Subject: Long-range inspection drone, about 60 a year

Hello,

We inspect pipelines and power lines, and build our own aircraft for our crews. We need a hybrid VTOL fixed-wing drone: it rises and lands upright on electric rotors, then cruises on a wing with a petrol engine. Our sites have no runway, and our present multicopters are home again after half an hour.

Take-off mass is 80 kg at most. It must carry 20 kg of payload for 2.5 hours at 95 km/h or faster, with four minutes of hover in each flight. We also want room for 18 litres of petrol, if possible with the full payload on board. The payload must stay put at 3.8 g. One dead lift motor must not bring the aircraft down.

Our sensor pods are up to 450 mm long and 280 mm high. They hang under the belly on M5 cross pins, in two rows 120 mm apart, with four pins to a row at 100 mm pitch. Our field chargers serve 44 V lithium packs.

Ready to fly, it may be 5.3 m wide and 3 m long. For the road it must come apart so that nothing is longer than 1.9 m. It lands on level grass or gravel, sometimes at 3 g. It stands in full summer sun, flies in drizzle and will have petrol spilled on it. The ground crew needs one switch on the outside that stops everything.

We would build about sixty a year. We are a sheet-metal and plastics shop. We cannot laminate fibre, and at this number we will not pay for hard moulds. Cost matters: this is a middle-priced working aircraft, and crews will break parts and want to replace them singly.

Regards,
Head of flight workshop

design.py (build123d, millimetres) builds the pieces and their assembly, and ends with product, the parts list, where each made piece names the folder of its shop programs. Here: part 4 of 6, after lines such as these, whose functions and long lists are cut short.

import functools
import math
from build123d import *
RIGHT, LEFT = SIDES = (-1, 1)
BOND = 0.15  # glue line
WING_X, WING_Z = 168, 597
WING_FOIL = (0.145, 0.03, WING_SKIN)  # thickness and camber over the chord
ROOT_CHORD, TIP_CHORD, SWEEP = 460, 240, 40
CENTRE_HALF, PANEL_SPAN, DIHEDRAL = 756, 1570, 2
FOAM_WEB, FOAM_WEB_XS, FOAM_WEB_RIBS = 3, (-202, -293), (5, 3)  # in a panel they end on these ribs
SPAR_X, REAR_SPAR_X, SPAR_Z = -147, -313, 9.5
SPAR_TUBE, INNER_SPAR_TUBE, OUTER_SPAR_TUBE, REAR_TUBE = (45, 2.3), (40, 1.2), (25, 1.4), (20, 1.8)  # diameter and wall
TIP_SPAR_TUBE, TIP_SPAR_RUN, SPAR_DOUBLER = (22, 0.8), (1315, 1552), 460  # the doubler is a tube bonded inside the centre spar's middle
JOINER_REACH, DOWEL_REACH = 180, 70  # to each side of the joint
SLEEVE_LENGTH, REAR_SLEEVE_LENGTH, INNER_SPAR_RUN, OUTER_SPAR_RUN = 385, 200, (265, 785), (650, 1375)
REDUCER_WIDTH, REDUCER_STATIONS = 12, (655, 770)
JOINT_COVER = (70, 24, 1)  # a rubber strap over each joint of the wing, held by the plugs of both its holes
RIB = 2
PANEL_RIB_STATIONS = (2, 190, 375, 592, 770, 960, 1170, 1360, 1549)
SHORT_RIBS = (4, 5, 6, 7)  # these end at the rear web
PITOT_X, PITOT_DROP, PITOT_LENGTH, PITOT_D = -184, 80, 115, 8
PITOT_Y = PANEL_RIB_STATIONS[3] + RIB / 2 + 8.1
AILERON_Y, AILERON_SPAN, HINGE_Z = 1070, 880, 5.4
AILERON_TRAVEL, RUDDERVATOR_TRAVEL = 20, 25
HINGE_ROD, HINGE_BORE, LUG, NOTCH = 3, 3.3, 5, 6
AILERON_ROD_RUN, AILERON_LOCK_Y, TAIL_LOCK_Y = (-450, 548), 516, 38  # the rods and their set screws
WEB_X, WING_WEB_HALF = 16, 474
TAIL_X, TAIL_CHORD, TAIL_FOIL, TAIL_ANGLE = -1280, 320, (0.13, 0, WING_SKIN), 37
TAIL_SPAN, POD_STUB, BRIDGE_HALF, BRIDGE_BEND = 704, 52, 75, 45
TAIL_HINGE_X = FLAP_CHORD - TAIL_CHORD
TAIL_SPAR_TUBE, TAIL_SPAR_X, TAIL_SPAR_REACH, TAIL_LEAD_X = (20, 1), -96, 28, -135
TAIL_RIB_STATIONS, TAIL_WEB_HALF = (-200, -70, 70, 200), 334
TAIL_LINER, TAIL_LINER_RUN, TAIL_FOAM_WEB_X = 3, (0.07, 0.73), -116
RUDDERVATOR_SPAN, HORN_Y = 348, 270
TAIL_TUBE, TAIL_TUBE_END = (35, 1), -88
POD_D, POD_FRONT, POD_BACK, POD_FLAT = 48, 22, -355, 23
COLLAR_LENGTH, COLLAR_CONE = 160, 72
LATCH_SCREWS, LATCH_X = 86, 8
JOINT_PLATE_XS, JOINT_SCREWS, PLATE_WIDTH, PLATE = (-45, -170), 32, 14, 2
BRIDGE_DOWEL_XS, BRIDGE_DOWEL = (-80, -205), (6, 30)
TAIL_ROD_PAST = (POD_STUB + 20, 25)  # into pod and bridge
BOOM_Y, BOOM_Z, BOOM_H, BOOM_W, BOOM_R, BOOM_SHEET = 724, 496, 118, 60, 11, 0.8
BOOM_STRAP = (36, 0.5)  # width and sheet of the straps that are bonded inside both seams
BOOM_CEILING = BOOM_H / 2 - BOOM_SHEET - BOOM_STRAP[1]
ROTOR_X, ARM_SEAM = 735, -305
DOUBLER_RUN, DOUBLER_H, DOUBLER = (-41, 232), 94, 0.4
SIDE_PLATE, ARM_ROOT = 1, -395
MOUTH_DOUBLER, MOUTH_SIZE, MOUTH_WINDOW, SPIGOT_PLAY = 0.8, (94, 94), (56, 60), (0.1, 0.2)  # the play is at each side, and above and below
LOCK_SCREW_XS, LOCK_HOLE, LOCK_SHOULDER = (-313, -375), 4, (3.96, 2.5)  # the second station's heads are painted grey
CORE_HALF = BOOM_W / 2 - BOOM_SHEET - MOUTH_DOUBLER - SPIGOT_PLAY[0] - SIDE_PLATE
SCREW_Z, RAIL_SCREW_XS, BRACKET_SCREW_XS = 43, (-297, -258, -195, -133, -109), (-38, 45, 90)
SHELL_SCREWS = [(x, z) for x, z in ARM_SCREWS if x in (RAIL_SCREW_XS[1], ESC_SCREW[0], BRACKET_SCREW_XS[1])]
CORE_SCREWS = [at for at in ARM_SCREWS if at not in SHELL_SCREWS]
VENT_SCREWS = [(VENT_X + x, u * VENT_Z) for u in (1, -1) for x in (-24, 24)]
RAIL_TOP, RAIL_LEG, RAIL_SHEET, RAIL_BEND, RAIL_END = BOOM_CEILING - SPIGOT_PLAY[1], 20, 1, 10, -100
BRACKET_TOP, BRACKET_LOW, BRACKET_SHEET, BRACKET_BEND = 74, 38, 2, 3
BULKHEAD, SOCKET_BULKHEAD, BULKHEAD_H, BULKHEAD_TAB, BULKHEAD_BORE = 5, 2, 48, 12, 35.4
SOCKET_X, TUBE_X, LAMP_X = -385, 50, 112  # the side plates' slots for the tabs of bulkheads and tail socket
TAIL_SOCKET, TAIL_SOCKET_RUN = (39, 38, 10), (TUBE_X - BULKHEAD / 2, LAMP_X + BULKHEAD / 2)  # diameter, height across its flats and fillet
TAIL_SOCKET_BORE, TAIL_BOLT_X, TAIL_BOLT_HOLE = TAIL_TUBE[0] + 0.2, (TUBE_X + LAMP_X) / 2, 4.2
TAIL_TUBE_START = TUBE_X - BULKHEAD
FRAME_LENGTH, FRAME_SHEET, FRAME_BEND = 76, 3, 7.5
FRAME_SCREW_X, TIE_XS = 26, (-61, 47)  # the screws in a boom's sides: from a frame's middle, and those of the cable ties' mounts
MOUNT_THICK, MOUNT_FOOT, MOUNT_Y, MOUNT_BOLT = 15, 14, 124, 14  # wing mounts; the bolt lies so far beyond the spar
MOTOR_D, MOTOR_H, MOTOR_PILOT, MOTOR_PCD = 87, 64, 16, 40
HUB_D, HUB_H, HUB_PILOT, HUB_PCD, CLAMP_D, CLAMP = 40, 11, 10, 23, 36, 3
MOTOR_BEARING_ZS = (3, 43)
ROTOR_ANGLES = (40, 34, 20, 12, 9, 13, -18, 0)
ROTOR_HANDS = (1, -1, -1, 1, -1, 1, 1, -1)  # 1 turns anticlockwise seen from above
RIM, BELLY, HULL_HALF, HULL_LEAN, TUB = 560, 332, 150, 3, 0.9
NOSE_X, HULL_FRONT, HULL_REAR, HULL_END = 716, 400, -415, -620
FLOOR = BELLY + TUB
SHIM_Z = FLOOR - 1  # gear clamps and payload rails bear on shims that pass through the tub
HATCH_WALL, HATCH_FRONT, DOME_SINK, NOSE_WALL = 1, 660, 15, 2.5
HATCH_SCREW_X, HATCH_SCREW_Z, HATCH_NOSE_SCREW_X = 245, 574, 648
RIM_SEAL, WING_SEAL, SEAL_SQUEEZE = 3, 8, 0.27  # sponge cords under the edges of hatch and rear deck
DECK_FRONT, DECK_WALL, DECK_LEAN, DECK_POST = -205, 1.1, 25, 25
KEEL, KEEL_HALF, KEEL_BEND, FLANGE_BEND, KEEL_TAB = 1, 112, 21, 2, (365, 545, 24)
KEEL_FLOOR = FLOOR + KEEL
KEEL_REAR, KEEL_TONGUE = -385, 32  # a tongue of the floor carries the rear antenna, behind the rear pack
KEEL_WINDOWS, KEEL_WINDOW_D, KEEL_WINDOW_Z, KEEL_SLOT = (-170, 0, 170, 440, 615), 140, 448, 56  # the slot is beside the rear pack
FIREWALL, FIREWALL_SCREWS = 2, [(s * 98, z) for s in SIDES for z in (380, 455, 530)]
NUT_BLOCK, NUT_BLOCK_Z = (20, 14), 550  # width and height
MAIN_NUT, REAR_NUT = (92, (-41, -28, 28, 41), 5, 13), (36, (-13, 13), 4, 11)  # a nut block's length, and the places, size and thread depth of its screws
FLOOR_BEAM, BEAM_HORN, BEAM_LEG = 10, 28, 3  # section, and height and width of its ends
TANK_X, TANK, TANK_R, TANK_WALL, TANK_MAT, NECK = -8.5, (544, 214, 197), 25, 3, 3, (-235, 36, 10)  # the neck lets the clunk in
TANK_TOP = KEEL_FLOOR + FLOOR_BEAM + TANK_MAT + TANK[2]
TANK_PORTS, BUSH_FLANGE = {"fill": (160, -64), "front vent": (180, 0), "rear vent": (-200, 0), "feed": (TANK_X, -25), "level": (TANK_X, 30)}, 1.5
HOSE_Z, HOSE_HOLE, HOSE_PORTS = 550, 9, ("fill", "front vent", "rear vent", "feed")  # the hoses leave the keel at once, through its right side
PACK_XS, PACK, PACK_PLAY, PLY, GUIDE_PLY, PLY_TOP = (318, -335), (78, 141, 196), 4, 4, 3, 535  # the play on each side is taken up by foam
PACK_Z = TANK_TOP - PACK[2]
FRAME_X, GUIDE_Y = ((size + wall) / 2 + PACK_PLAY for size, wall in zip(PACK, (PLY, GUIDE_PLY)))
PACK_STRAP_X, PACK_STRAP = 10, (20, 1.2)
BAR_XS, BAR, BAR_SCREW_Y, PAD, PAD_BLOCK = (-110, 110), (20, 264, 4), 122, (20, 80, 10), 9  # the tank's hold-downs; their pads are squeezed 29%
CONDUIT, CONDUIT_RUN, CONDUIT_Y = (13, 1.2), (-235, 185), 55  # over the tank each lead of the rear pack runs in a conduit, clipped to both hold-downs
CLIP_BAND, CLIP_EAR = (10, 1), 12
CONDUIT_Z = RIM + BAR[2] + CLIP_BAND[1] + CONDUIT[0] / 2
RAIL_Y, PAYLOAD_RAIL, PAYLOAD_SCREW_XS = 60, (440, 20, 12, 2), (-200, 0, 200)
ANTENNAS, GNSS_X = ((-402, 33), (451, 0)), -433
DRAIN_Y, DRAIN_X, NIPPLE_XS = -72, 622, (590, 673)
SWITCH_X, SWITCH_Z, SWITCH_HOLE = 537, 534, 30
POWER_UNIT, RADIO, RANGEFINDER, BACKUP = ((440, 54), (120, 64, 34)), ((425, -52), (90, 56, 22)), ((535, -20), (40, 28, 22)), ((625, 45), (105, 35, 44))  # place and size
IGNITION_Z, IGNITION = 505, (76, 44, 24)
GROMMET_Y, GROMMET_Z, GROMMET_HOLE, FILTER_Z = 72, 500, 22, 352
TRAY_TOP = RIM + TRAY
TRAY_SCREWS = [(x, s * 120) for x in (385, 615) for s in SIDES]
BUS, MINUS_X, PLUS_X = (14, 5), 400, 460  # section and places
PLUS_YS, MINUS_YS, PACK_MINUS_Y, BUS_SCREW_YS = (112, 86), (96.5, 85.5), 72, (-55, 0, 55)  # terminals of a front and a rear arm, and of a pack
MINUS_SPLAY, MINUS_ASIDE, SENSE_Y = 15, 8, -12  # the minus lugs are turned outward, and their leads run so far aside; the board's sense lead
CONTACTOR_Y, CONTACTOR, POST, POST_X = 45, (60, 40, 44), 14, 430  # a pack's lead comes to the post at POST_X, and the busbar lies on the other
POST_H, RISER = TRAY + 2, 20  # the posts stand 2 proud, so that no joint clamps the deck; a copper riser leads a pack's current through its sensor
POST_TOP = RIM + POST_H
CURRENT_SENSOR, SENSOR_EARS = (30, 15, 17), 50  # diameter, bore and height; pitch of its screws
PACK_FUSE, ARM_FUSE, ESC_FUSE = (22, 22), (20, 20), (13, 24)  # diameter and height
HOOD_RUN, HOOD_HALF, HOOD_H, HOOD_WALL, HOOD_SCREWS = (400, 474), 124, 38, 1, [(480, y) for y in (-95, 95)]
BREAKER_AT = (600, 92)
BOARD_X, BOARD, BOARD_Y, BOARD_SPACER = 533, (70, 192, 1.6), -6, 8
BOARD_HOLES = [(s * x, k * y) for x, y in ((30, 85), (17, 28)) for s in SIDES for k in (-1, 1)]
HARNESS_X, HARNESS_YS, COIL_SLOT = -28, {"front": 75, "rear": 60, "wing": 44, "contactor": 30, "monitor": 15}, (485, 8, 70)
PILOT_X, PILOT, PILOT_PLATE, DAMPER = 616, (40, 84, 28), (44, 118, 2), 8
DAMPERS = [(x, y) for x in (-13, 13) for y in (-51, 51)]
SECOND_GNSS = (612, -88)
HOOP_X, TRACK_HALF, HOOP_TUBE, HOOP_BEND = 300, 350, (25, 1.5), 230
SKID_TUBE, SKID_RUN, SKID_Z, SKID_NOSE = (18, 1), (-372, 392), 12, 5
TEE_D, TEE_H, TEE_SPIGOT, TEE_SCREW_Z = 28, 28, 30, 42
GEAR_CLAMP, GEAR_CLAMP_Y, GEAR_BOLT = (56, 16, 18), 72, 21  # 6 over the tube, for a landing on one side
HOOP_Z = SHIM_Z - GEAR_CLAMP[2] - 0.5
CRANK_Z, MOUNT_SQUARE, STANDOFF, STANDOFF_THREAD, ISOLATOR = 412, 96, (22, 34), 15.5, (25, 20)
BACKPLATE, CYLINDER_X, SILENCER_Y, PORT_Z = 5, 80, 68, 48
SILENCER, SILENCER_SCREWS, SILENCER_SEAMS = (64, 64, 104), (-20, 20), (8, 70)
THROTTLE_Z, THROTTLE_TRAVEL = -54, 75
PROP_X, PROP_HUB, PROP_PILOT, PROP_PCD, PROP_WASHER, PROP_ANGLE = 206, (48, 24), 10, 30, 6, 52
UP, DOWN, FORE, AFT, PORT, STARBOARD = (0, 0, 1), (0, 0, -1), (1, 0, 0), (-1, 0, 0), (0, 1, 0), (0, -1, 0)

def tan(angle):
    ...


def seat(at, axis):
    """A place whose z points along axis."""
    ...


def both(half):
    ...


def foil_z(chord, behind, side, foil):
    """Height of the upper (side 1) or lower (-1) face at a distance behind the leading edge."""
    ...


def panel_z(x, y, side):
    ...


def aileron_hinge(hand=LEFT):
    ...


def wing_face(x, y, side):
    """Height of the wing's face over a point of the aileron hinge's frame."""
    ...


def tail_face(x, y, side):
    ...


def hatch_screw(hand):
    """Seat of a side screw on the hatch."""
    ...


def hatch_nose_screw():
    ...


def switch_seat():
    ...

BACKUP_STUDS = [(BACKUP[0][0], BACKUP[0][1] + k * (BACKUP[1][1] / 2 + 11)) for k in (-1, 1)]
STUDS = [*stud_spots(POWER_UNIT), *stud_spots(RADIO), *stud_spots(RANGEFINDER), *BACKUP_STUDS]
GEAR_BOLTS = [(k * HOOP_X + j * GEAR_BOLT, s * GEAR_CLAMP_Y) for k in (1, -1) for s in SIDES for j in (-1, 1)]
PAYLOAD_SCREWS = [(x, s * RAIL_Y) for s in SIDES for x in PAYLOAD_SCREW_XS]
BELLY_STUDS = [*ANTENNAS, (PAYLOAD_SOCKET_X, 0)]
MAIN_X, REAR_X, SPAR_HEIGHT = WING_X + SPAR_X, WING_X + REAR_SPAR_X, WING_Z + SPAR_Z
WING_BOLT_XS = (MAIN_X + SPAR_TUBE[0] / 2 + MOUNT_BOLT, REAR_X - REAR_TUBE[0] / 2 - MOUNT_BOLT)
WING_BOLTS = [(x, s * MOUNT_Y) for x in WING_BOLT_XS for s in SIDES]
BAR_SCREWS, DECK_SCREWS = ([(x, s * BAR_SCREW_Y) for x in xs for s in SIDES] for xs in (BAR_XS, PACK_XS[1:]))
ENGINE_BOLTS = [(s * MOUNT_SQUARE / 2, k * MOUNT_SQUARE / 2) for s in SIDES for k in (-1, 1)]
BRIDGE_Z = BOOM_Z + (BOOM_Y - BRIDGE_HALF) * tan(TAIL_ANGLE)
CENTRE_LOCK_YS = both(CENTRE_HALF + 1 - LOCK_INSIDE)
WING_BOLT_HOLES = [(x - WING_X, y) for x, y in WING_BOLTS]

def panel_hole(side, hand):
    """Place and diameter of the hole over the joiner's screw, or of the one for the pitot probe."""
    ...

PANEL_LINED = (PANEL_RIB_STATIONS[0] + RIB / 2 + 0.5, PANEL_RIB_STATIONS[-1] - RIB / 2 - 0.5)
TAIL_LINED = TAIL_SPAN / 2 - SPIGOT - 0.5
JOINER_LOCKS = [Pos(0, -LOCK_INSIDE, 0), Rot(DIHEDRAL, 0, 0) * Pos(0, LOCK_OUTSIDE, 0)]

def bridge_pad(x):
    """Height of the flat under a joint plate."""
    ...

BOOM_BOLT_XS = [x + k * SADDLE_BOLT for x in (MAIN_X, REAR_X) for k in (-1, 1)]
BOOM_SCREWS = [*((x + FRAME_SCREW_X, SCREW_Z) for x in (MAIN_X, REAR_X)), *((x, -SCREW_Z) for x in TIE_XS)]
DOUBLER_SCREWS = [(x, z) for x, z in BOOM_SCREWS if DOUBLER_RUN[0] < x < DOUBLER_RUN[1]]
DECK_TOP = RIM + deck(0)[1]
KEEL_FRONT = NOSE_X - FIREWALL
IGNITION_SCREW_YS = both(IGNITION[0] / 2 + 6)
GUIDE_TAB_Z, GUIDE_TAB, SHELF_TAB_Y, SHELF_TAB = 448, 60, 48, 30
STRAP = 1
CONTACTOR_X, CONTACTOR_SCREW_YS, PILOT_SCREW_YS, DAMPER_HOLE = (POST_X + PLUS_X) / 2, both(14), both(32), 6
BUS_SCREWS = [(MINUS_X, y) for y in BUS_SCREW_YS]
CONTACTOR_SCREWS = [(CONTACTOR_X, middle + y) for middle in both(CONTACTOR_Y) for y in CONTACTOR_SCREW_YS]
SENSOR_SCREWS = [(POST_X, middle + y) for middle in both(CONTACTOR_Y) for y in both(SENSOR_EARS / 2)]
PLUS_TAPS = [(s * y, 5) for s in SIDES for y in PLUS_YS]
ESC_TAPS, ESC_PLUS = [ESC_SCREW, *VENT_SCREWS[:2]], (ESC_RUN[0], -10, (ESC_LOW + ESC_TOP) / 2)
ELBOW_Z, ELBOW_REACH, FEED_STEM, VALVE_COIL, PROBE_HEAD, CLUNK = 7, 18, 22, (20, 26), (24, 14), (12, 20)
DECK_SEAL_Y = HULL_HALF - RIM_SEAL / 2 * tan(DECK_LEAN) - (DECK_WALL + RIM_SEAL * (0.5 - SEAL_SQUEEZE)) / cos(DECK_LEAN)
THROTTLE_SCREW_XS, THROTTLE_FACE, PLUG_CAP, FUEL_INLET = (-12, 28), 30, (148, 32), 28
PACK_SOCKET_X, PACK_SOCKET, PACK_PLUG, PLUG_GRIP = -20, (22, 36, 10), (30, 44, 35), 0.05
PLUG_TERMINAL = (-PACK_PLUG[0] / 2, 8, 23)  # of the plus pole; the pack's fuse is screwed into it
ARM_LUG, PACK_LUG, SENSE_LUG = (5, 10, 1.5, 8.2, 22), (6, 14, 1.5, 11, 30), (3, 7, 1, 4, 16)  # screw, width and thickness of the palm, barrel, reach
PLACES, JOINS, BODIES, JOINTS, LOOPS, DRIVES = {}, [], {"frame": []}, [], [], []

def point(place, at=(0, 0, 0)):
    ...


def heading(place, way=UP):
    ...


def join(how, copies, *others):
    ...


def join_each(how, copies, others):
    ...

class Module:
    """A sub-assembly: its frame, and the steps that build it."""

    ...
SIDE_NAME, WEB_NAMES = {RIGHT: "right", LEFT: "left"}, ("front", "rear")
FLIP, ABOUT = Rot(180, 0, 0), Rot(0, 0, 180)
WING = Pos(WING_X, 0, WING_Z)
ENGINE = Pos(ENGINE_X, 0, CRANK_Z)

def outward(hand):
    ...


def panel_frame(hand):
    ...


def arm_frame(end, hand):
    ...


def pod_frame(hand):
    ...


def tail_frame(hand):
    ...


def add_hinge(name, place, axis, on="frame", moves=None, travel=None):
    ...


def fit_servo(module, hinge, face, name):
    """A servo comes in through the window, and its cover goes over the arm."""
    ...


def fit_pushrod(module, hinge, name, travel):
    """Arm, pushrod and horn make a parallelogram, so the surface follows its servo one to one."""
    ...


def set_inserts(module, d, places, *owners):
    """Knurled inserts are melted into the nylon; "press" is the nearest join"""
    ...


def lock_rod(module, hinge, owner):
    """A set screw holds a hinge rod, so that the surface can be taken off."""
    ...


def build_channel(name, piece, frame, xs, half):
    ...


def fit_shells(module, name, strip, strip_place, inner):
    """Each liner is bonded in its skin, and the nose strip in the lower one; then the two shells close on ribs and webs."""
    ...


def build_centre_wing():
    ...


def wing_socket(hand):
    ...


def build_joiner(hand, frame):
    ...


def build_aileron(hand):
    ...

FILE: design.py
def build_panel(hand):
    side, out = SIDE_NAME[hand], (0, hand, 0)
    m, hinge = Module(side + " panel", panel_frame(hand)), aileron_hinge(hand)
    along = lambda y, x=SPAR_X: Pos(x, hand * y, SPAR_Z) * outward(hand)
    outer = m.put("Outer spar", [along(OUTER_SPAR_RUN[0])])
    reducers = [m.put("Spar reducer", [along(y + REDUCER_WIDTH) * seat((0, 0, 0), STARBOARD)], (0, -hand, 0), y - OUTER_SPAR_RUN[0] + 20)[0] for y in REDUCER_STATIONS[::-1]]
    inner = m.put("Inner spar", [along(INNER_SPAR_RUN[0])], (0, -hand, 0), 160)
    sleeve = m.put("Spar sleeve", [along(0)], (0, -hand, 0), 140)
    join("glue", reducers, outer, inner)
    join("glue", sleeve, inner)
    ribs = {}
    for k, spar, end in ((2, sleeve, 0), (1, sleeve, 0), (0, sleeve, 0), *((k, inner if k < 5 else outer, OUTER_SPAR_RUN[1]) for k in range(3, 8))):
        ribs[k] = m.thread_on(f"Panel rib {k + 1}", 0, [hand * PANEL_RIB_STATIONS[k]], 0, hand * end)
        join("glue", ribs[k], spar)
    tip_spar = m.put("Tip spar", [along(TIP_SPAR_RUN[0])], out, 80)
    ribs[8] = m.thread_on("Panel rib 9", 0, [hand * PANEL_RIB_STATIONS[8]], 0, hand * TIP_SPAR_RUN[1])
    join("glue", tip_spar, outer, ribs[8])
    join("glue", m.put("Rear sleeve", [along(0, REAR_SPAR_X)], (0, -hand, 0), REAR_SLEEVE_LENGTH + 10), ribs[0], ribs[1])
    web = m.put("Wing web", [hinge * Pos(WEB_X + RIB / 2, 0, 0) * outward(hand)], AFT, 20)
    join("glue", web, *(ribs[k] for k in SHORT_RIBS))
    join("glue", m.put("Hinge lug", [hinge * Pos(0, k * (AILERON_SPAN + LUG + 1) / 2, 0) for k in (-1, 0, 1)], AFT, 20), web)
    frame = m.put(f"{side.title()} servo frame", [hinge], UP, 50)
    join("glue", frame, web)
    sensor = m.put("Air data sensor", [Pos(PITOT_X, hand * PITOT_Y, 0)], UP, 50)
    join("glue", sensor, ribs[3])
    webs = [m.put(f"Panel {name} web", [along(0, x) * Pos(0, 0, -SPAR_Z)], UP, 60)[0] for name, x in zip(WEB_NAMES, FOAM_WEB_XS)]
    strip = Rot(0, 0, hand * math.degrees(math.atan(SWEEP / PANEL_SPAN))) * Pos(0, min(hand * y for y in PANEL_LINED) + 0.5, 0)
    skins, liners = fit_shells(m, side.title(), f"{side.title()} nose strip", strip, webs + [ribs[k][0] for k in range(1, 8)])
    join("glue", skins, web, ribs[0], ribs[8])
    join("glue", frame, skins[:1], liners[1:])
    tip = m.put(f"{side.title()} wing tip", [Pos(0, hand * PANEL_SPAN, 0)], out, 30)
    join("glue", tip, skins)
    join("glue", m.put("Pitot probe", [Pos(PITOT_X, hand * PITOT_Y, 0)], DOWN, 40), sensor)
    fit_servo(m, hinge, wing_face, side + " aileron")
    m.take(build_aileron(hand), heading(hinge, AFT), 80)
    m.put("Aileron hinge rod", [hinge * outward(hand) * Pos(0, AILERON_ROD_RUN[0], 0)], heading(hinge, out), AILERON_SPAN + 200)
    lock_rod(m, hinge * Pos(0, hand * AILERON_LOCK_Y, 0), tip)
    fit_pushrod(m, hinge, side + " aileron", AILERON_TRAVEL)
    return m


def build_tail_half(hand):
    side, top = SIDE_NAME[hand], (0, -hand, 0)
    m = Module(side + " tail", tail_frame(hand))
    local, hinges = m.frame.inverse(), {end: Pos(TAIL_HINGE_X, -hand * end * HORN_Y, 0) for end in (-1, 1)}
    names = {end: f"{side} {level} ruddervator" for end, level in ((-1, "lower"), (1, "upper"))}
    spar = m.put("Tail spar", [Pos(TAIL_SPAR_X, -TAIL_SPAN / 2 - TAIL_SPAR_REACH, 0)])
    ribs = m.thread_on("Tail rib", 0, TAIL_RIB_STATIONS, 0, TAIL_SPAN / 2 + TAIL_SPAR_REACH)
    web = m.put("Tail web", [Pos(TAIL_HINGE_X + WEB_X + RIB / 2, 0, 0)], AFT, 20)
    join("glue", m.put("Hinge lug", [Pos(TAIL_HINGE_X, k * HORN_Y, 0) for k in (-1, 0, 1)], AFT, 20), web)
    frames = m.put("Tail servo frame", list(hinges.values()), UP, 50)
    foam_web = m.put("Tail foam web", [Pos(TAIL_FOAM_WEB_X, 0, 0)], UP, 50)
    skins, liners = fit_shells(m, "Tail", "Tail nose strip", Pos(0, -TAIL_LINED, 0), ribs + foam_web)
    join("glue", ribs, spar, web)
    join("glue", web, skins)
    join("glue", frames, web, skins[:1], liners[1:])
    pod = m.put(f"{side.title()} tail pod", [local * pod_frame(hand)], (0, hand, 0), 40)
    bridge = m.put(f"{side.title()} tail bridge", [local * Pos(TAIL_X, 0, BRIDGE_Z)], top, 40)
    join("glue", pod + bridge, spar, skins)
    set_inserts(m, 3, [local * pod_frame(hand) * Pos(LATCH_X, 0, POD_FLAT)], *pod)
    set_inserts(m, 3, [local * Pos(TAIL_X + x, hand * JOINT_SCREWS / 2, BRIDGE_Z + bridge_pad(x)) for x in JOINT_PLATE_XS], *bridge)
    if hand == RIGHT:
        join("glue", m.drive_in("Bridge dowel", [local * seat((TAIL_X + x, -BRIDGE_DOWEL[1] / 2, BRIDGE_Z), PORT) for x in BRIDGE_DOWEL_XS]), bridge)
    for end, hinge in hinges.items():
        fit_servo(m, hinge, tail_face, names[end])
        m.put("Ruddervator A" if hand * end < 0 else "Ruddervator B", [hinge], AFT, 80, names[end])
    rod_place = Pos(TAIL_HINGE_X, 0, 0) * outward(-hand) * Pos(0, -TAIL_SPAN / 2 - TAIL_ROD_PAST[0], 0)
    m.put("Tail hinge rod", [rod_place], (0, hand, 0), TAIL_SPAN + sum(TAIL_ROD_PAST) + 20)
    lock_rod(m, Pos(TAIL_HINGE_X, hand * (TAIL_SPAN / 2 + POD_STUB - TAIL_LOCK_Y), 0), pod)
    for end, hinge in hinges.items():
        fit_pushrod(m, hinge, names[end], RUDDERVATOR_TRAVEL)
    return m


def build_tail():
    m = Module("tail")
    m.take(build_tail_half(RIGHT), None, 0)
    m.take(build_tail_half(LEFT), PORT, 40)
    pads = [Pos(TAIL_X + x, 0, BRIDGE_Z + bridge_pad(x)) * Rot(0, 0, 90) for x in JOINT_PLATE_XS]
    m.put("Joint plate", pads, UP, 20)
    m.drive_in("Button screw M3x6", [pad * Pos(x, 0, PLATE) for pad in pads for x in both(JOINT_SCREWS / 2)])
    return m


def fit_boom_half(boom, s, way):
    """Pins through the reamed holes keep its two doublers in place while their glue sets."""
    m = Module(f"{boom.name}, {SIDE_NAME[s]} half", boom.frame)
    half = m.put(f"{SIDE_NAME[s].title()} boom half", [Pos()])
    inside = Pos(0, s * (BOOM_W / 2 - BOOM_SHEET - MOUTH_DOUBLER / 2), 0)
    join("glue", m.put("Mouth doubler", [inside, inside * ABOUT], (0, -s, 0), 40), half)
    boom.take(m, way, 40)
    return half


def build_middle_boom(hand):
    """It is closed on a mandrel of the arms' section, which keeps its two mouths to size and free of glue, and is pinned to their reamed holes."""
    m = Module(SIDE_NAME[hand] + " boom", Pos(0, hand * BOOM_Y, BOOM_Z))
    halves = fit_boom_half(m, RIGHT, None)
    straps = m.put("Upper boom strap", [Pos(0, 0, BOOM_CEILING)], PORT, 40) + m.put("Lower boom strap", [Pos(0, 0, -BOOM_CEILING - BOOM_STRAP[1])], PORT, 40)
    frames = []
    for x in (MAIN_X, REAR_X):
        frame = build_channel(f"{m.name} frame at {x}", "Boom frame", m.frame * Pos(x, 0, 0), [FRAME_SCREW_X], BOOM_W / 2 - BOOM_SHEET - 0.1 - FRAME_SHEET)
        m.take(frame, PORT, BOOM_W)
        frames += frame.steps[0]["put"]
    m.put("Tie mount", [Plane((x, s * (BOOM_W / 2 - BOOM_SHEET), -SCREW_Z), x_dir=FORE, z_dir=(0, -s, 0)).location for s in SIDES for x in TIE_XS], PORT, BOOM_W)
    halves += fit_boom_half(m, LEFT, PORT)
    join("glue", straps + frames, halves)
    join("glue", frames, straps[:1])
    for s, half in zip(SIDES, halves):
        join("glue", m.put("Boom doubler", [Pos(0, s * (BOOM_W + DOUBLER) / 2, 0)], (0, s, 0), 10), [half])
        m.drive_in("Button screw M3x6", [seat((x, s * (BOOM_W / 2 + DOUBLER * ((x, z) in DOUBLER_SCREWS)), z), (0, s, 0)) for x, z in BOOM_SCREWS])
    return m


STATIONS = [(1, RIGHT), (1, LEFT), (-1, RIGHT), (-1, LEFT)]
ROTORS = [(f"{'front' if end > 0 else 'rear'} {SIDE_NAME[hand]} {'upper' if level > 0 else 'lower'} rotor", end, hand, level) for end, hand in STATIONS for level in (1, -1)]
ROTOR_TURN = {name: turn for (name, *_), turn in zip(ROTORS, ROTOR_HANDS)}
ROTOR_ANGLE = {name: angle for (name, *_), angle in zip(ROTORS, ROTOR_ANGLES)}


def bell_frame(name, end, hand, level):
    return Pos(end * ROTOR_X, hand * BOOM_Y, BOOM_Z) * Rot(0, 0, ROTOR_ANGLE[name]) * (Rot() if level > 0 else FLIP) * Pos(0, 0, BRACKET_TOP)


def build_motor_mount(name, end, hand, level):
    m = build_channel(name + " mount", "Motor bracket", arm_frame(end, hand) * (Rot() if level > 0 else FLIP), BRACKET_SCREW_XS, CORE_HALF - BRACKET_SHEET)
    base = Pos(0, 0, BRACKET_TOP)
    motor = m.place("Motor stator", base) + m.place("Motor bell", m.frame.inverse() * bell_frame(name, end, hand, level), body=name)
    m.step(motor + m.place("Motor bearing", *(base * Pos(0, 0, z) for z in MOTOR_BEARING_ZS)), UP, 20)
    m.drive_in("Cap screw M4x10", [base * hole * seat((0, 0, -BRACKET_SHEET), DOWN) for hole in PolarLocations(MOTOR_PCD / 2, 4, 45)])
    add_hinge(name, Pos(end * ROTOR_X, hand * BOOM_Y, BOOM_Z + level * (BRACKET_TOP + MOTOR_H / 2)), UP)
    DRIVES.append({"joint": name, "by": motor, "rated": 5, "peak": 8, "speed": 28200})  # 0.08 N m for each ampere, at 63 A and at the controller's limit of 100 A
    return m


def build_tail_boom(arm):
    m = Module(arm.name + " tail boom", arm.frame)
    socket = m.put("Tail socket", [Pos()])
    tube = m.put("Tail tube", [Pos(TAIL_TUBE_START, 0, 0) * Rot(0, 0, -90)], FORE, 90)
    join("glue", tube, socket)
    m.drive_in("Cap screw M4x45", [Pos(TAIL_BOLT_X, 0, TAIL_SOCKET[1] / 2)], 55)
    m.drive_in("Lock nut M4", [seat((TAIL_BOLT_X, 0, -TAIL_SOCKET[1] / 2), DOWN)])
    return m, socket, tube


def build_arm(end, hand):
    """Its side plates are pinned to a jig by their reamed holes while the screws are tightened and the glue sets."""
    rotors = [rotor for rotor in ROTORS if rotor[1:3] == (end, hand)]
    m = Module(f"{'front' if end > 0 else 'rear'} {SIDE_NAME[hand]} arm", arm_frame(end, hand))
    plate_y = CORE_HALF + SIDE_PLATE / 2
    plates = m.put("Arm side plate", [Pos(0, -plate_y, 0)])
    bulkheads = m.put("Socket bulkhead", [Pos(SOCKET_X, 0, 0)], PORT, 20)
    if end > 0:
        bulkheads += m.put("Arm bulkhead", [Pos(LAMP_X, 0, 0)], PORT, 20)
    else:
        tail_boom, tail_socket, tube = build_tail_boom(m)
        m.take(tail_boom, PORT, 20)
        bulkheads += tail_socket
    for level, turn in (("upper", Rot()), ("lower", FLIP)):
        m.take(build_channel(f"{m.name} {level} rail", "Arm rail", m.frame * turn, LOCK_SCREW_XS + RAIL_SCREW_XS, CORE_HALF - RAIL_SHEET), PORT, 20)
    m.put("Speed controller", [Rot(), FLIP], PORT, 20)
    m.drive_in("Controller fuse", [turn * seat(ESC_PLUS, AFT) for turn in (Rot(), FLIP)], 12)
    for rotor in rotors:
        m.take(build_motor_mount(*rotor), (0, 0, rotor[3]), 60)
    plates += m.put("Arm side plate", [Pos(0, plate_y, 0)], PORT, 20)
    join("glue", bulkheads, plates)
    m.drive_in("Button screw M3x6", [seat((x, s * (CORE_HALF + SIDE_PLATE), z), (0, s, 0)) for s in SIDES for x, z in VENT_SCREWS + CORE_SCREWS])
    socket = m.drive_in("Arm socket", [ARM_COUPLING], 40)
    join("glue", socket, bulkheads[:1])
    if end > 0:
        lamp = m.place("Lamp", seat((LAMP_X, 0, 0), FORE)) + m.place("Lamp lens", seat((LAMP_X, 0, 0), FORE))
        join("glue", m.step(lamp, FORE, 30)[:1], bulkheads[1:], lamp[1:])
    for s, turn in ((LEFT, Rot()), (RIGHT, FLIP)):
        m.put("Arm shell", [turn], (0, s, 0), 50)
        m.drive_in("Shell screw", [seat((x, s * (CORE_HALF + SIDE_PLATE), z), (0, s, 0)) for x, z in SHELL_SCREWS])
    if end < 0:
        pod = m.frame.inverse() * pod_frame(hand)
        collar = m.put("Tail collar", [pod], FORE, POD_FRONT + COLLAR_LENGTH - TAIL_TUBE_END + 10)
        set_inserts(m, 3, [pod * Pos(LATCH_X + LATCH_SCREWS, 0, POD_FLAT)], *collar)
        holder = m.drive_in("Lead holder", [pod * TAIL_COUPLING])
        join("glue", collar + holder, tube)
        join("glue", m.drive_in("Lead socket", [pod * TAIL_COUPLING]), holder)
        m.drive_in("Lead plug", [pod * TAIL_COUPLING])
    join("snap", m.drive_in("Arm plug", [ARM_COUPLING]), socket)
    return m


ARM_COUPLING, TAIL_COUPLING = Plane((SOCKET_X - SOCKET_BULKHEAD / 2, 0, 0), x_dir=PORT, z_dir=AFT).location, seat((TAIL_TUBE_END, 0, 0), AFT)


def fit_rotor(m, name, *station):
    bell = bell_frame(name, *station)
    hub = bell * Pos(0, 0, MOTOR_H + HUB_H / 2) * (Rot() if station[2] > 0 else FLIP)
    m.put("Anticlockwise rotor" if ROTOR_TURN[name] > 0 else "Clockwise rotor", [hub], heading(bell), 30, name)
    m.drive_in("Rotor clamp", [bell * Pos(0, 0, MOTOR_H + HUB_H)], body=name)
    m.drive_in("Cap screw M4x20", [bell * hole * Pos(0, 0, MOTOR_H + HUB_H + CLAMP) for hole in PolarLocations(HUB_PCD / 2, 4, 45)], 30, name)


EDGED_WINDOWS = [(KEEL_WINDOWS[3], RIGHT), (KEEL_WINDOWS[4], RIGHT), (KEEL_WINDOWS[4], LEFT)]


def build_keel():
    m = Module("keel")
    keel = m.put("Keel", [Pos()])
    join("press", m.drive_in("Clinch nut M4", [seat((*at, RIM - KEEL), DOWN) for at in BAR_SCREWS + DECK_SCREWS + TRAY_SCREWS], 10), keel)
    beams = m.put("Floor beam", [Pos(x, 0, KEEL_FLOOR) for x in PAYLOAD_SCREW_XS], UP, 240)
    join("glue", beams, keel)
    join_each("glue", m.put("Tank mat", [Pos(x, 0, KEEL_FLOOR + FLOOR_BEAM) for x in PAYLOAD_SCREW_XS], UP, 240), beams)
    m.drive_in("Window edging", [seat((x, s * KEEL_HALF, KEEL_WINDOW_Z), (0, s, 0)) for x, s in EDGED_WINDOWS], 10)
    m.drive_in("Hose grommet", [seat((TANK_PORTS[port][0], -KEEL_HALF, HOSE_Z), STARBOARD) for port in HOSE_PORTS], 10)
    m.drive_in("Switch edging", [seat((SWITCH_X, -KEEL_HALF, SWITCH_Z), STARBOARD)], 10)
    join("press", m.drive_in("Stud M3x10", [Pos(*at, FLOOR) for at in STUDS], 15, way=DOWN), keel)
    for s in SIDES:
        for x, (_, screws, *_), block, screw in zip(WING_BOLT_XS, (MAIN_NUT, REAR_NUT), ("Main nut block", "Nut block"), ("Button screw M5x12", "Button screw M4x10")):
            m.put(block, [Pos(x, s * KEEL_HALF, RIM - KEEL) * outward(s)], (0, s, 0), 50)
            m.drive_in(screw, [seat((x + dx, s * (KEEL_HALF - KEEL), NUT_BLOCK_Z), (0, -s, 0)) for dx in screws])
    wall = m.put("Firewall", [Pos()], FORE, 20)
    join("press", m.drive_in("Clinch nut M4", [seat((KEEL_FRONT, y, IGNITION_Z), AFT) for y in IGNITION_SCREW_YS], 10), wall)
    m.drive_in("Button screw M4x10", [seat((NOSE_X, y, z), FORE) for y, z in FIREWALL_SCREWS])
    m.drive_in("Lock nut M4", [seat((KEEL_FRONT - KEEL, y, z), AFT) for y, z in FIREWALL_SCREWS])
    m.put("Engine standoff", [seat((NOSE_X, y, CRANK_Z + z), FORE) for y, z in ENGINE_BOLTS], FORE, 20)
    m.drive_in("Cap screw M6x16", [seat((KEEL_FRONT, y, CRANK_Z + z), AFT) for y, z in ENGINE_BOLTS])
    m.drive_in("Grommet", [seat((NOSE_X, y, GROMMET_Z), FORE) for y in both(GROMMET_Y)], 10)
    m.drive_in("Fuel filter", [seat((NOSE_X, 0, FILTER_Z), FORE)], 30)
    m.drive_in("Panel nut M12", [seat((KEEL_FRONT, 0, FILTER_Z), AFT)])
    return m, keel, wall


def upright_pad(at, way):
    return Plane(at, x_dir=UP, z_dir=way).location


def build_battery_bay(x):
    """Its solid bulkhead faces the tank."""
    m, out = Module(("front" if x > 0 else "rear") + " battery bay", Pos(x, 0, 0)), 1 if x > 0 else -1
    frames = m.put("Gear frame", [Pos(-out * FRAME_X, 0, 0)])
    guides = m.put("Battery guide", [Pos(0, y, GUIDE_TAB_Z) for y in both(GUIDE_Y)], (out, 0, 0), 10)
    shelf = m.put("Battery shelf", [Pos(0, 0, PACK_Z - PLY)], (out, 0, 0), 10)
    frames += m.put("Frame", [Pos(out * FRAME_X, 0, 0)], (out, 0, 0), 10)
    join("glue", guides + shelf, frames)
    for end, frame in zip((-out, out), frames):
        join("glue", m.drive_in("Battery pad", [upright_pad((end * (FRAME_X - PLY / 2), y, GUIDE_TAB_Z), (-end, 0, 0)) for y in both(59)], 10), [frame])
    for s, guide in zip(SIDES, guides):
        join("glue", m.drive_in("Battery pad", [upright_pad((dx, s * (GUIDE_Y - GUIDE_PLY / 2), GUIDE_TAB_Z), (0, -s, 0)) for dx in both(29)], 10), [guide])
    join("glue", m.drive_in("Tank end pad", [upright_pad((-out * (FRAME_X + PLY / 2), 0, GUIDE_TAB_Z), (-out, 0, 0))], 20), frames[:1])
    return m, frames


def build_hold_down(x):
    m = Module(f"hold-down at {x}", Pos(x, 0, RIM))
    bar, block = m.put("Hold-down", [Pos()]), m.put("Hold-down block", [Pos(0, 0, -PAD_BLOCK)], DOWN, 10)
    join("glue", block, bar, m.put("Hold-down pad", [Pos(0, 0, -PAD_BLOCK - PAD[2])], DOWN, 10))
    return m


def fit_gear(m):
    spots = [(k * HOOP_X, s * GEAR_CLAMP_Y, HOOP_Z) for k in (1, -1) for s in SIDES]
    plates = m.put("Gear plate", [Pos(k * HOOP_X, 0, KEEL_FLOOR) * outward(k) for k in (1, -1)], UP, 240)
    m.put("Shim", [Pos(*at, SHIM_Z) for at in GEAR_BOLTS + PAYLOAD_SCREWS], DOWN, 10)
    m.put("Gear clamp", [Pos(*at) for at in spots], DOWN, 20)
    m.put("Gear hoop", [Pos(k * HOOP_X, 0, 0) for k in (1, -1)], DOWN, 20)
    m.put("Gear clamp", [Pos(*at) * FLIP for at in spots], DOWN, 20)
    m.drive_in("Cap screw M5x45", [seat((*at, HOOP_Z - GEAR_CLAMP[2] - 0.5), DOWN) for at in GEAR_BOLTS], 55)
    for s in SIDES:
        tees = m.put("Skid tee", [Pos(x, s * TRACK_HALF, 0) * outward(s) for x in both(HOOP_X)], DOWN, 40)
        m.drive_in("Button screw M4x6", [seat((x, s * (TRACK_HALF + HOOP_TUBE[0] / 2), TEE_SCREW_Z), (0, s, 0)) for x in both(HOOP_X)])
        skid = m.put("Skid", [Pos(SKID_RUN[0], s * TRACK_HALF, SKID_Z) * Rot(0, 0, -90)], FORE, SKID_RUN[1] - SKID_RUN[0])
        join("glue", tees + m.drive_in("Skid plug", [seat((x, s * TRACK_HALF, SKID_Z), way) for x, way in zip(SKID_RUN, (AFT, FORE))]), skid)
    return plates


BOARD_Z, PILOT_Z = TRAY_TOP + BOARD_SPACER, TRAY_TOP + DAMPER + PILOT_PLATE[2]


def lug_seat(pole, y):
    """Under the minus busbar, or on an arm's fuse."""
    return Pos(PLUS_X, y, POST_TOP + BUS[1] + ARM_FUSE[1]) if pole > 0 else Pos(MINUS_X, y, RIM - BUS[1]) * FLIP * Rot(0, 0, math.copysign(MINUS_SPLAY, y))


def pack_lug_seat(pole, s):
    return Pos(POST_X, s * CONTACTOR_Y, POST_TOP + RISER) * Rot(0, 0, -s * 25) if pole > 0 else lug_seat(pole, s * PACK_MINUS_Y)


SENSE_SEAT = Pos(MINUS_X, SENSE_Y, RIM - BUS[1]) * FLIP * ABOUT


def fit_lugs(m, piece, lug, screw, places):
    m.drive_in(piece, places, 20)
    m.drive_in(screw, [place * Pos(0, 0, lug[2]) for place in places], 40)


def build_power_deck():
    m = Module("power deck")
    m.put("Power deck", [Pos(0, 0, RIM)])
    m.put("Minus busbar", [Pos(MINUS_X, 0, RIM - BUS[1])], DOWN, 20)
    m.drive_in("Insulating screw", [Pos(*at, TRAY_TOP) for at in BUS_SCREWS])
    m.put("Current sensor", [Pos(POST_X, y, TRAY_TOP) for y in both(CONTACTOR_Y)], UP, 20)
    m.drive_in("Button screw M3x10", [Pos(*at, TRAY_TOP + 2) for at in SENSOR_SCREWS])
    m.drive_in("Lock nut M3", [seat((*at, RIM), DOWN) for at in SENSOR_SCREWS])
    m.put("Contactor", [Pos(CONTACTOR_X, y, RIM) for y in both(CONTACTOR_Y)], DOWN, 20)
    m.drive_in("Button screw M4x10", [Pos(*at, TRAY_TOP) for at in CONTACTOR_SCREWS])
    m.put("Plus busbar", [Pos(PLUS_X, 0, POST_TOP)], UP, 20)
    m.drive_in("Button screw M6x12", [Pos(PLUS_X, y, POST_TOP + BUS[1]) for y in both(CONTACTOR_Y)])
    m.drive_in("Post riser", [Pos(POST_X, y, POST_TOP) for y in both(CONTACTOR_Y)])
    m.drive_in("Arm fuse", [Pos(PLUS_X, y, POST_TOP + BUS[1]) for y, _ in PLUS_TAPS])
    for pole, ys, pack_screw in ((1, PLUS_YS, "Button screw M6x30"), (-1, MINUS_YS, "Button screw M6x6")):
        fit_lugs(m, "Cable lug", ARM_LUG, "Button screw M5x6", [lug_seat(pole, s * y) for s in SIDES for y in ys])
        fit_lugs(m, "Pack lug", PACK_LUG, pack_screw, [pack_lug_seat(pole, s) for s in SIDES])
    fit_lugs(m, "Sense lug", SENSE_LUG, "Button screw M3x5", [SENSE_SEAT])
    m.put("Bus hood", [Pos(0, 0, TRAY_TOP)], UP, HOOD_H + 10)
    m.drive_in("Button screw M3x10", [Pos(*at, TRAY_TOP + 2) for at in HOOD_SCREWS])
    m.drive_in("Lock nut M3", [seat((*at, RIM), DOWN) for at in HOOD_SCREWS])
    m.put("Circuit breaker", [Pos(*BREAKER_AT, RIM)], DOWN, 30)
    m.drive_in("Panel nut M12", [Pos(*BREAKER_AT, TRAY_TOP)])
    m.put("Board spacer", [Pos(BOARD_X + x, y, TRAY_TOP) for x, y in BOARD_HOLES], UP, 20)
    m.drive_in("Button screw M3x6", [seat((BOARD_X + x, y, RIM), DOWN) for x, y in BOARD_HOLES])
    m.put("Supply board", [Pos(BOARD_X, 0, BOARD_Z)], UP, 20)
    m.drive_in("Button screw M3x6", [Pos(BOARD_X + x, y, BOARD_Z + BOARD[2]) for x, y in BOARD_HOLES])
    m.drive_in("Damper", [Pos(PILOT_X + x, y, TRAY_TOP) for x, y in DAMPERS], 10)
    pilot = Module("autopilot", Pos(PILOT_X, 0, PILOT_Z))
    pilot.put("Autopilot plate", [Pos(0, 0, -PILOT_PLATE[2])])
    pilot.put("Autopilot", [Pos()], UP, 20)
    pilot.drive_in("Button screw M3x6", [seat((0, y, -PILOT_PLATE[2]), DOWN) for y in PILOT_SCREW_YS])
    m.take(pilot, UP, 20)
    m.drive_in("Satellite antenna", [Pos(*SECOND_GNSS, TRAY_TOP)])
    m.drive_in("Panel nut M12", [seat((*SECOND_GNSS, RIM), DOWN)])
    return m


def build_engine():
    m = Module("engine", ENGINE)
    crank, valve = Rot(PROP_ANGLE, 0, 0), Pos(CYLINDER_X, 0, THROTTLE_Z)
    servo = valve * Pos(0, THROTTLE_FACE, 0)
    engine = m.place("Crankcase", Pos()) + m.place("Crank", crank, body="propeller")
    m.step(engine + m.place("Right cylinder", Pos(CYLINDER_X, 0, 0)) + m.place("Left cylinder", Pos(CYLINDER_X, 0, 0)) + m.place("Butterfly", valve, body="throttle"))
    unit = m.step(m.place("Throttle servo", servo) + m.place("Throttle servo output", servo, body="throttle"), PORT, 30)
    m.drive_in("Cap screw M3x8", [servo * seat((x, 3, 0), PORT) for x in THROTTLE_SCREW_XS], 35)
    add_hinge("propeller", ENGINE * Pos(CYLINDER_X, 0, 0), FORE)
    add_hinge("throttle", ENGINE * valve * Pos(0, THROTTLE_FACE / 2, 0), PORT, travel=(0, THROTTLE_TRAVEL))
    DRIVES.append({"joint": "propeller", "by": engine, "rated": 11, "peak": 13, "speed": 45000})
    DRIVES.append({"joint": "throttle", "by": unit, "rated": 0.5, "peak": 1, "speed": 400})
    return m

def fit_engine(m):
    m.put("Ignition unit", [Plane.YZ.offset(NOSE_X).location * Pos(0, IGNITION_Z, 0)], FORE, 30)
    m.drive_in("Button screw M4x8", [seat((NOSE_X + 2, y, IGNITION_Z), FORE) for y in IGNITION_SCREW_YS], 35)
    m.drive_in("Engine isolator", [seat((NOSE_X + STANDOFF[1], y, CRANK_Z + z), FORE) for y, z in ENGINE_BOLTS])
    m.take(build_engine(), FORE, 40)
    m.drive_in("Cap screw M6x12", [ENGINE * seat((BACKPLATE, y, z), FORE) for y, z in ENGINE_BOLTS], 14)
    ports = [ENGINE * Pos(CYLINDER_X, s * SILENCER_Y, PORT_Z) * outward(s) for s in SIDES]
    m.put("Silencer", ports, UP, 20)
    m.drive_in("Cap screw M5x20", [port * Pos(x, 0, 10) for port in ports for x in SILENCER_SCREWS], SILENCER[2] + 20)


def fit_propeller(m):
    hub = ENGINE * Rot(PROP_ANGLE, 0, 0) * Plane.YZ.offset(PROP_X).location
    m.put("Propeller", [hub * Pos(0, 0, PROP_HUB[1] / 2)], FORE, 50, "propeller")
    m.put("Propeller washer", [hub * Pos(0, 0, PROP_HUB[1])], FORE, 25, "propeller")
    m.drive_in("Cap screw M5x40", [hub * hole * Pos(0, 0, PROP_HUB[1] + PROP_WASHER) for hole in PolarLocations(PROP_PCD / 2, 6)], 50, "propeller")


def tank_fitting(port):
    return Pos(*TANK_PORTS[port], TANK_TOP + BUSH_FLANGE) * Rot(0, 0, -90)


CLUNK_PLACE = seat((NECK[0] - CLUNK[1] / 2, 0, TANK_TOP - TANK[2] + TANK_WALL + CLUNK[0] / 2), FORE)


def pack_frame(s):
    """The front pack feeds the right contactor, and the rear pack, turned round, the left one."""
    return Pos(PACK_XS[s == LEFT], 0, PACK_Z) * outward(-s)


def plug_frame(s):
    return pack_frame(s) * Pos(PACK_SOCKET_X, 0, PACK[2])


FUSE_SEAT = Plane(PLUG_TERMINAL, x_dir=PORT, z_dir=AFT).location
FUSE_LUG_SEAT = FUSE_SEAT * Pos(0, 0, PACK_FUSE[1])


def build_pack_plug(s):
    """The fuse sits on the plug itself, so that no length of lead is ahead of it."""
    m = Module(SIDE_NAME[s] + " contactor's pack plug", plug_frame(s))
    plug = m.put("Battery plug", [Pos()])
    m.drive_in("Pack fuse", [FUSE_SEAT])
    fit_lugs(m, "Pack lug", PACK_LUG, "Button screw M6x6", [FUSE_LUG_SEAT])
    return m, plug


def fit_conduit(fuselage, s):
    m = Module(SIDE_NAME[s] + " conduit", Pos(0, s * CONDUIT_Y, CONDUIT_Z))
    conduit = m.put("Conduit", [Pos(CONDUIT_RUN[0], 0, 0) * Rot(0, 0, -90)])
    for x, end in zip(BAR_XS, CONDUIT_RUN):
        join("clamp", m.put("Conduit clip", [Pos(x, 0, 0) * outward(s)], (math.copysign(1, end), 0, 0), abs(end - x) + 20), conduit)
    fuselage.take(m, UP, 30)
    fuselage.drive_in("Button screw M3x6", [Pos(x, s * (CONDUIT_Y + CLIP_EAR), RIM + BAR[2] + 2 * CLIP_BAND[1]) for x in BAR_XS])


def build_fuselage():
    m = Module("fuselage")
    tub = m.put("Tub", [Pos()])
    m.drive_in("Stop switch", [switch_seat()], 40)
    m.drive_in("Panel nut M12", [switch_seat() * seat((0, 0, -TUB), DOWN)], 35)
    group, keel, wall = build_keel()
    m.take(group, UP, 240)
    join("glue", tub, keel, wall)
    gear_plates = fit_gear(m)
    m.put("Payload rail", [Pos(0, y, SHIM_Z) for y in both(RAIL_Y)], DOWN, 20)
    m.drive_in("Button screw M5x12", [seat((*at, SHIM_Z - PAYLOAD_RAIL[3]), DOWN) for at in PAYLOAD_SCREWS])
    for piece, nut, spots, z in (("Link antenna", "Panel nut M12", BELLY_STUDS[:2], BELLY), ("Payload socket", "Panel nut M12", BELLY_STUDS[2:], BELLY),
                                 ("Drain valve", "Panel nut M12", [(DRAIN_X, DRAIN_Y)], FLOOR), ("Bulkhead nipple", "Thin nut M6", [(x, DRAIN_Y) for x in NIPPLE_XS], FLOOR)):
        m.drive_in(piece, [seat((*at, z), DOWN) for at in spots], 30)
        m.drive_in(nut, [Pos(*at, KEEL_FLOOR) for at in spots])
    for x, plate in zip(PACK_XS, gear_plates):
        bay, frames = build_battery_bay(x)
        m.take(bay, UP, 240)
        join("glue", frames, keel)
        join("glue", frames[:1], [plate])
    for piece, (at, _) in (("Power unit", POWER_UNIT), ("Radio", RADIO), ("Rangefinder", RANGEFINDER), ("Backup battery", BACKUP), ("Backup strap", BACKUP)):
        m.put(piece, [Pos(*at, KEEL_FLOOR)], UP, 240)
    m.drive_in("Lock nut M3", [Pos(*at, KEEL_FLOOR + (STRAP if at in BACKUP_STUDS else 2)) for at in STUDS])
    for s in SIDES:
        spots = [upright_pad((x, s * (KEEL_HALF - KEEL), KEEL_WINDOW_Z), (0, -s, 0)) for x in both(KEEL_WINDOWS[2] / 2)]
        join("glue", m.put("Tank pad", spots, (0, -s, 0), 20), keel)
    tank = m.put("Tank", [Pos(0, 0, TANK_TOP - TANK[2])], UP, 240)
    bushes = m.put("Tank bush", [Pos(*at, TANK_TOP) for at in TANK_PORTS.values()], UP, 20)
    join("press", bushes, tank)
    for piece, port, bush in zip(("Tank pickup", "Tank vent", "Tank vent", "Fuel valve", "Level probe"), TANK_PORTS, bushes):
        join("press", m.put(piece, [tank_fitting(port)], UP, TANK[2]), [bush])
    join("rests", m.put("Clunk", [CLUNK_PLACE], UP, TANK[2] + NECK[2] + 10), tank)
    join("press", m.put("Filler cap", [Pos(NECK[0], 0, TANK_TOP + NECK[2])], UP, 20), tank)  # its screw swells it in the neck
    packs = [pack_frame(s) for s in SIDES]
    batteries = m.put("Lift battery", packs, UP, 240)
    straps = m.place("Battery strap", *(pack * Pos(PACK_STRAP_X, 0, -PLY) for pack in packs))
    m.steps.append({"put": straps, "in_place": "threaded"})
    join_each("tie", straps, batteries)
    for x in BAR_XS:
        m.take(build_hold_down(x), UP, 30)
    m.drive_in("Button screw M4x8", [Pos(*at, RIM + BAR[2]) for at in BAR_SCREWS])
    m.drive_in("Deck post", [Pos(*at, RIM) for at in DECK_SCREWS])
    m.take(build_power_deck(), UP, 30)
    m.drive_in("Button screw M4x8", [Pos(*at, TRAY_TOP) for at in TRAY_SCREWS])
    for s, battery in zip(SIDES, batteries):
        fit_conduit(m, s)
        group, plug = build_pack_plug(s)
        m.take(group, UP, 20)
        join("press", plug, [battery])  # held by its sprung contacts
    join("glue", m.put("Tail cone", [Pos(-BOND, 0, 0)], AFT, 20), tub)
    nose = m.put("Nose deck", [Pos()], UP, 40)
    join("glue", nose, tub, wall)
    join("glue", m.put("Hatch seal", [Pos(0, 0, RIM + RIM_SEAL / 2) * turn for turn in (Rot(), FLIP)], UP, 20), keel)
    join("glue", m.put("Deck seal", [seat((KEEL_REAR, y, RIM + RIM_SEAL / 2), FORE) for y in both(DECK_SEAL_Y)], UP, 20), keel)
    lugs = m.put("Hatch lug", [Pos(HATCH_SCREW_X, 0, 0) * outward(s) for s in SIDES], UP, 30)
    join("glue", lugs, keel)
    set_inserts(m, 4, [screw * Pos(0, 0, -HATCH_WALL - 0.1) for screw in HATCH_SCREWS], *lugs, *nose)
    cover = Module("rear deck")
    cover.put("Rear deck", [Pos()])
    cover.drive_in("Satellite antenna", [Pos(GNSS_X, 0, DECK_TOP)])
    cover.drive_in("Panel nut M12", [seat((GNSS_X, 0, DECK_TOP - DECK_WALL), DOWN)])
    m.take(cover, UP, 40)
    m.drive_in("Button screw M4x8", [Pos(*at, DECK_TOP) for at in DECK_SCREWS])
    fit_engine(m)
    return m


HATCH_SCREWS = [*map(hatch_screw, SIDES), hatch_nose_screw()]


def plug_seat(x, y, face):
    return seat((x, y, face(x, y)), (face(x - 0.5, y) - face(x + 0.5, y), face(x, y - 0.5) - face(x, y + 0.5), 1))


def centre_plug_seat(x, y):
    return WING * plug_seat(x, y, lambda x, y: foil_z(ROOT_CHORD, -x, 1, WING_FOIL))


def fit_joint_cover(m, s):
    seats = [centre_plug_seat(SPAR_X, s * CENTRE_LOCK_YS[1]), panel_frame(s) * plug_seat(*panel_hole(1, s)[0], lambda x, y: panel_z(x, s * y, 1))]
    inner, outer = (place.position for place in seats)
    along = (outer - inner).normalized()
    m.put("Joint cover", [Plane(origin=(inner + outer) / 2, x_dir=along, z_dir=along.cross(Vector(heading(seats[0], FORE)) * -s)).location], UP, 20)
    plugs = m.drive_in("Wing plug", [place * Pos(0, 0, JOINT_COVER[2]) for place in seats], 10)
    join_each("press", plugs, ["Centre upper skin-1", f"{SIDE_NAME[s].title()} upper skin-1"])


def build_aircraft():
    m = build_fuselage()
    m.take(build_centre_wing(), UP, 60)
    m.drive_in("Cap screw M8x30", [Pos(*at, RIM + MOUNT_FOOT) for at in WING_BOLTS], 110)
    for s in SIDES:
        m.take(build_middle_boom(s), DOWN, 30)
        m.drive_in("Cap screw M6x16", [seat((x, s * BOOM_Y, BOOM_Z + BOOM_CEILING - FRAME_SHEET), DOWN) for x in BOOM_BOLT_XS], BOOM_H + 20)
    for end, hand in STATIONS:
        m.take(build_arm(end, hand), (end, 0, 0), 150)
        for piece, x in zip(("Lock bolt", "Grey lock bolt"), LOCK_SCREW_XS):
            m.drive_in(piece, [arm_frame(end, hand) * seat((x, s * BOOM_W / 2, z), (0, s, 0)) for s in SIDES for z in both(SCREW_Z)])
    m.take(build_tail(), AFT, POD_FRONT - TAIL_TUBE_END + 40)
    latches = [pod_frame(s) * Pos(LATCH_X + LATCH_SCREWS / 2, 0, POD_FLAT) for s in SIDES]
    m.put("Latch plate", latches, UP, 20)
    for piece, x in zip(("Button screw M3x6", "Latch screw"), both(LATCH_SCREWS / 2)):
        m.drive_in(piece, [latch * Pos(x, 0, PLATE) for latch in latches])
    for s in SIDES:
        joiner = Pos(MAIN_X, s * (CENTRE_HALF + 1), SPAR_HEIGHT) * outward(s)
        locks = [joiner * lock * Pos(0, 0, SPAR_TUBE[0] / 2) for lock in JOINER_LOCKS]
        m.take(build_joiner(s, joiner), (0, s, 0), JOINER_REACH + 20)
        m.drive_in("Button screw M5x12", locks[:1], 40)
        m.drive_in("Lead plug", [wing_socket(s)])
        m.take(build_panel(s), heading(panel_frame(s), (0, s, 0)), JOINER_REACH + 20)
        m.drive_in("Button screw M5x12", locks[1:], 40)
        fit_joint_cover(m, s)
    join("press", m.drive_in("Wing plug", [centre_plug_seat(*at) for at in WING_BOLT_HOLES], 10), ["Centre upper skin-1"])
    for rotor in ROTORS:
        fit_rotor(m, *rotor)
    fit_propeller(m)
    m.put("Hatch", [Pos()], UP, 100)
    m.drive_in("Thumb screw", HATCH_SCREWS)
    return m


ORDER = build_aircraft().steps


# ---------------------------------------------------------------- cables and hoses

RED, DARK, HOSE = "red rubber", "black rubber", "yellow rubber"
PACK_LEAD, ARM_LEAD, ESC_LEAD, SUPPLY_LEAD, PHASE_LEAD, HARNESS, THIN_LEAD, FUEL_HOSE = 10, 7, 6, 5, 4, 4, 3, 6
BOOM_DIP, BOOM_HUMP, POD_LOOP_X, PANEL_LOOP = 44, 47, -215, (45, 100, 60)  # slack behind the plugs
RUN_Z, HIGH_Z, CONNECTOR_Z = RIM + 12, TRAY_TOP + HOOD_H + 7, BOARD_Z + BOARD[2] + 10
PACK_LANE = PACK[1] / 2 + 12  # all leads pass the front pack outside its way up: from 7 inside this lane outward, between these two x
PAST_PACK = (PACK_XS[0] + FRAME_X, PACK_XS[0] - FRAME_X)


def lead(d, finish, *corners, frame=Pos()):
    """A cable along straight runs, bent at each corner on a little over three diameters."""
    corners = [Vector(point(frame, tuple(corner))) for corner in corners]
    ways = [(b - a).normalized() for a, b in zip(corners, corners[1:])]
    marks = [(corners[0], ways[0])]
    for corner, before, after in zip(corners[1:], ways, ways[1:]):
        trim = 3.3 * d * tan(before.get_angle(after) / 2)
        marks += [(corner - before * trim, before), (corner + after * trim, after)] if trim > 0.01 else []
    marks.append((corners[-1], ways[-1]))
    return {"d": d, "finish": finish, "through": [["frame", [round(v, 2) for v in at], [round(v, 4) for v in way]] for at, way in marks]}


def from_lug(place, lug, straight):
    """The end of a lug's barrel, and a point straight on."""
    return [point(place, (-lug[4] - run, 0, lug[3] / 2 + 0.1)) for run in (0, straight)]


def battery_leads():
    """A plug's leads leave it sideways, so that it lifts off and folds over toward the tank like a bail."""
    for pole, finish in ((1, RED), (-1, DARK)):
        for s in SIDES:
            end, straight = from_lug(pack_lug_seat(pole, s), PACK_LUG, 10)
            plug = plug_frame(s * pole)
            x, y, level = from_lug(plug * FUSE_LUG_SEAT, PACK_LUG, 0)[0] if pole > 0 else point(plug, (0, PACK_PLUG[1] / 2, PLUG_TERMINAL[2]))
            lane, z = s * (PACK_LANE if pole > 0 else PACK_MINUS_Y + MINUS_ASIDE), RUN_Z if pole > 0 else end[2]
            start = [end, straight, (PAST_PACK[0], lane, z)] if pole > 0 else [end]
            if s * pole == RIGHT:
                yield lead(PACK_LEAD, finish, *start, (x, lane, z), (x, y, level))
            else:
                conduit = [(along, s * CONDUIT_Y, CONDUIT_Z) for along in (CONDUIT_RUN[1] + 13, x)]
                yield lead(PACK_LEAD, finish, *start, (PAST_PACK[1] - 5, lane, z), *conduit, (x, y, level))


def monitor_leads():
    """From each pack's thermistor, through its plug, and from its current sensor; and one from the minus busbar, which the packs' voltages are read against."""
    def from_socket(y):
        return (BOARD_X + HARNESS_X, y, CONNECTOR_Z), (BOARD_X + HARNESS_X, y, over_hood), (HOOD_RUN[0] - 14, y, over_hood)

    over_hood, over_leads, lane, beside = HIGH_Z - 4, RUN_Z + 9, PACK_LANE - 7, CONDUIT_Y - 10
    for s in SIDES:
        middle, ring = s * HARNESS_YS["monitor"], s * (CONTACTOR_Y - 2)
        yield lead(THIN_LEAD, DARK, *from_socket(middle - 2 * s), (HOOD_RUN[0] - 20, ring, RUN_Z), (POST_X - CURRENT_SENSOR[0] / 2, ring, RUN_Z))
        x, y, z = point(plug_frame(s), (0, -PACK_PLUG[1] / 2, PACK_PLUG[2] - 3))
        onward = [(x, s * lane, over_leads)] if s == RIGHT else [(PAST_PACK[1], lane, over_leads), (CONDUIT_RUN[1] + 13, beside, RUN_Z), (BAR_XS[0] - 40, beside, RUN_Z),
                                                                 (DECK_FRONT, beside, over_leads), (x, beside, over_leads)]
        yield lead(THIN_LEAD, DARK, *from_socket(middle + 2 * s), (PAST_PACK[0] + 5, s * lane, over_leads), *onward, (x, y, z))
    end, socket, loop = from_lug(SENSE_SEAT, SENSE_LUG, 0)[0], RIGHT * (HARNESS_YS["contactor"] - 4), CONNECTOR_Z + 12
    yield lead(THIN_LEAD, DARK, end, (COIL_SLOT[0], *end[1:]), (COIL_SLOT[0], socket, loop), (BOARD_X + HARNESS_X, socket, loop), (BOARD_X + HARNESS_X, socket, CONNECTOR_Z))


def from_board(y, lane, inner):
    """Over the hood, past the front pack, and down to pass under the leading edge."""
    x = BOARD_X + HARNESS_X
    return [(x, y, CONNECTOR_Z), (x, y, HIGH_Z), (HOOD_RUN[1], y, HIGH_Z), (PAST_PACK[0] + 5, lane, HIGH_Z), (PAST_PACK[1] - 5, lane, HIGH_Z), (WING_X + 12, inner, RUN_Z)]
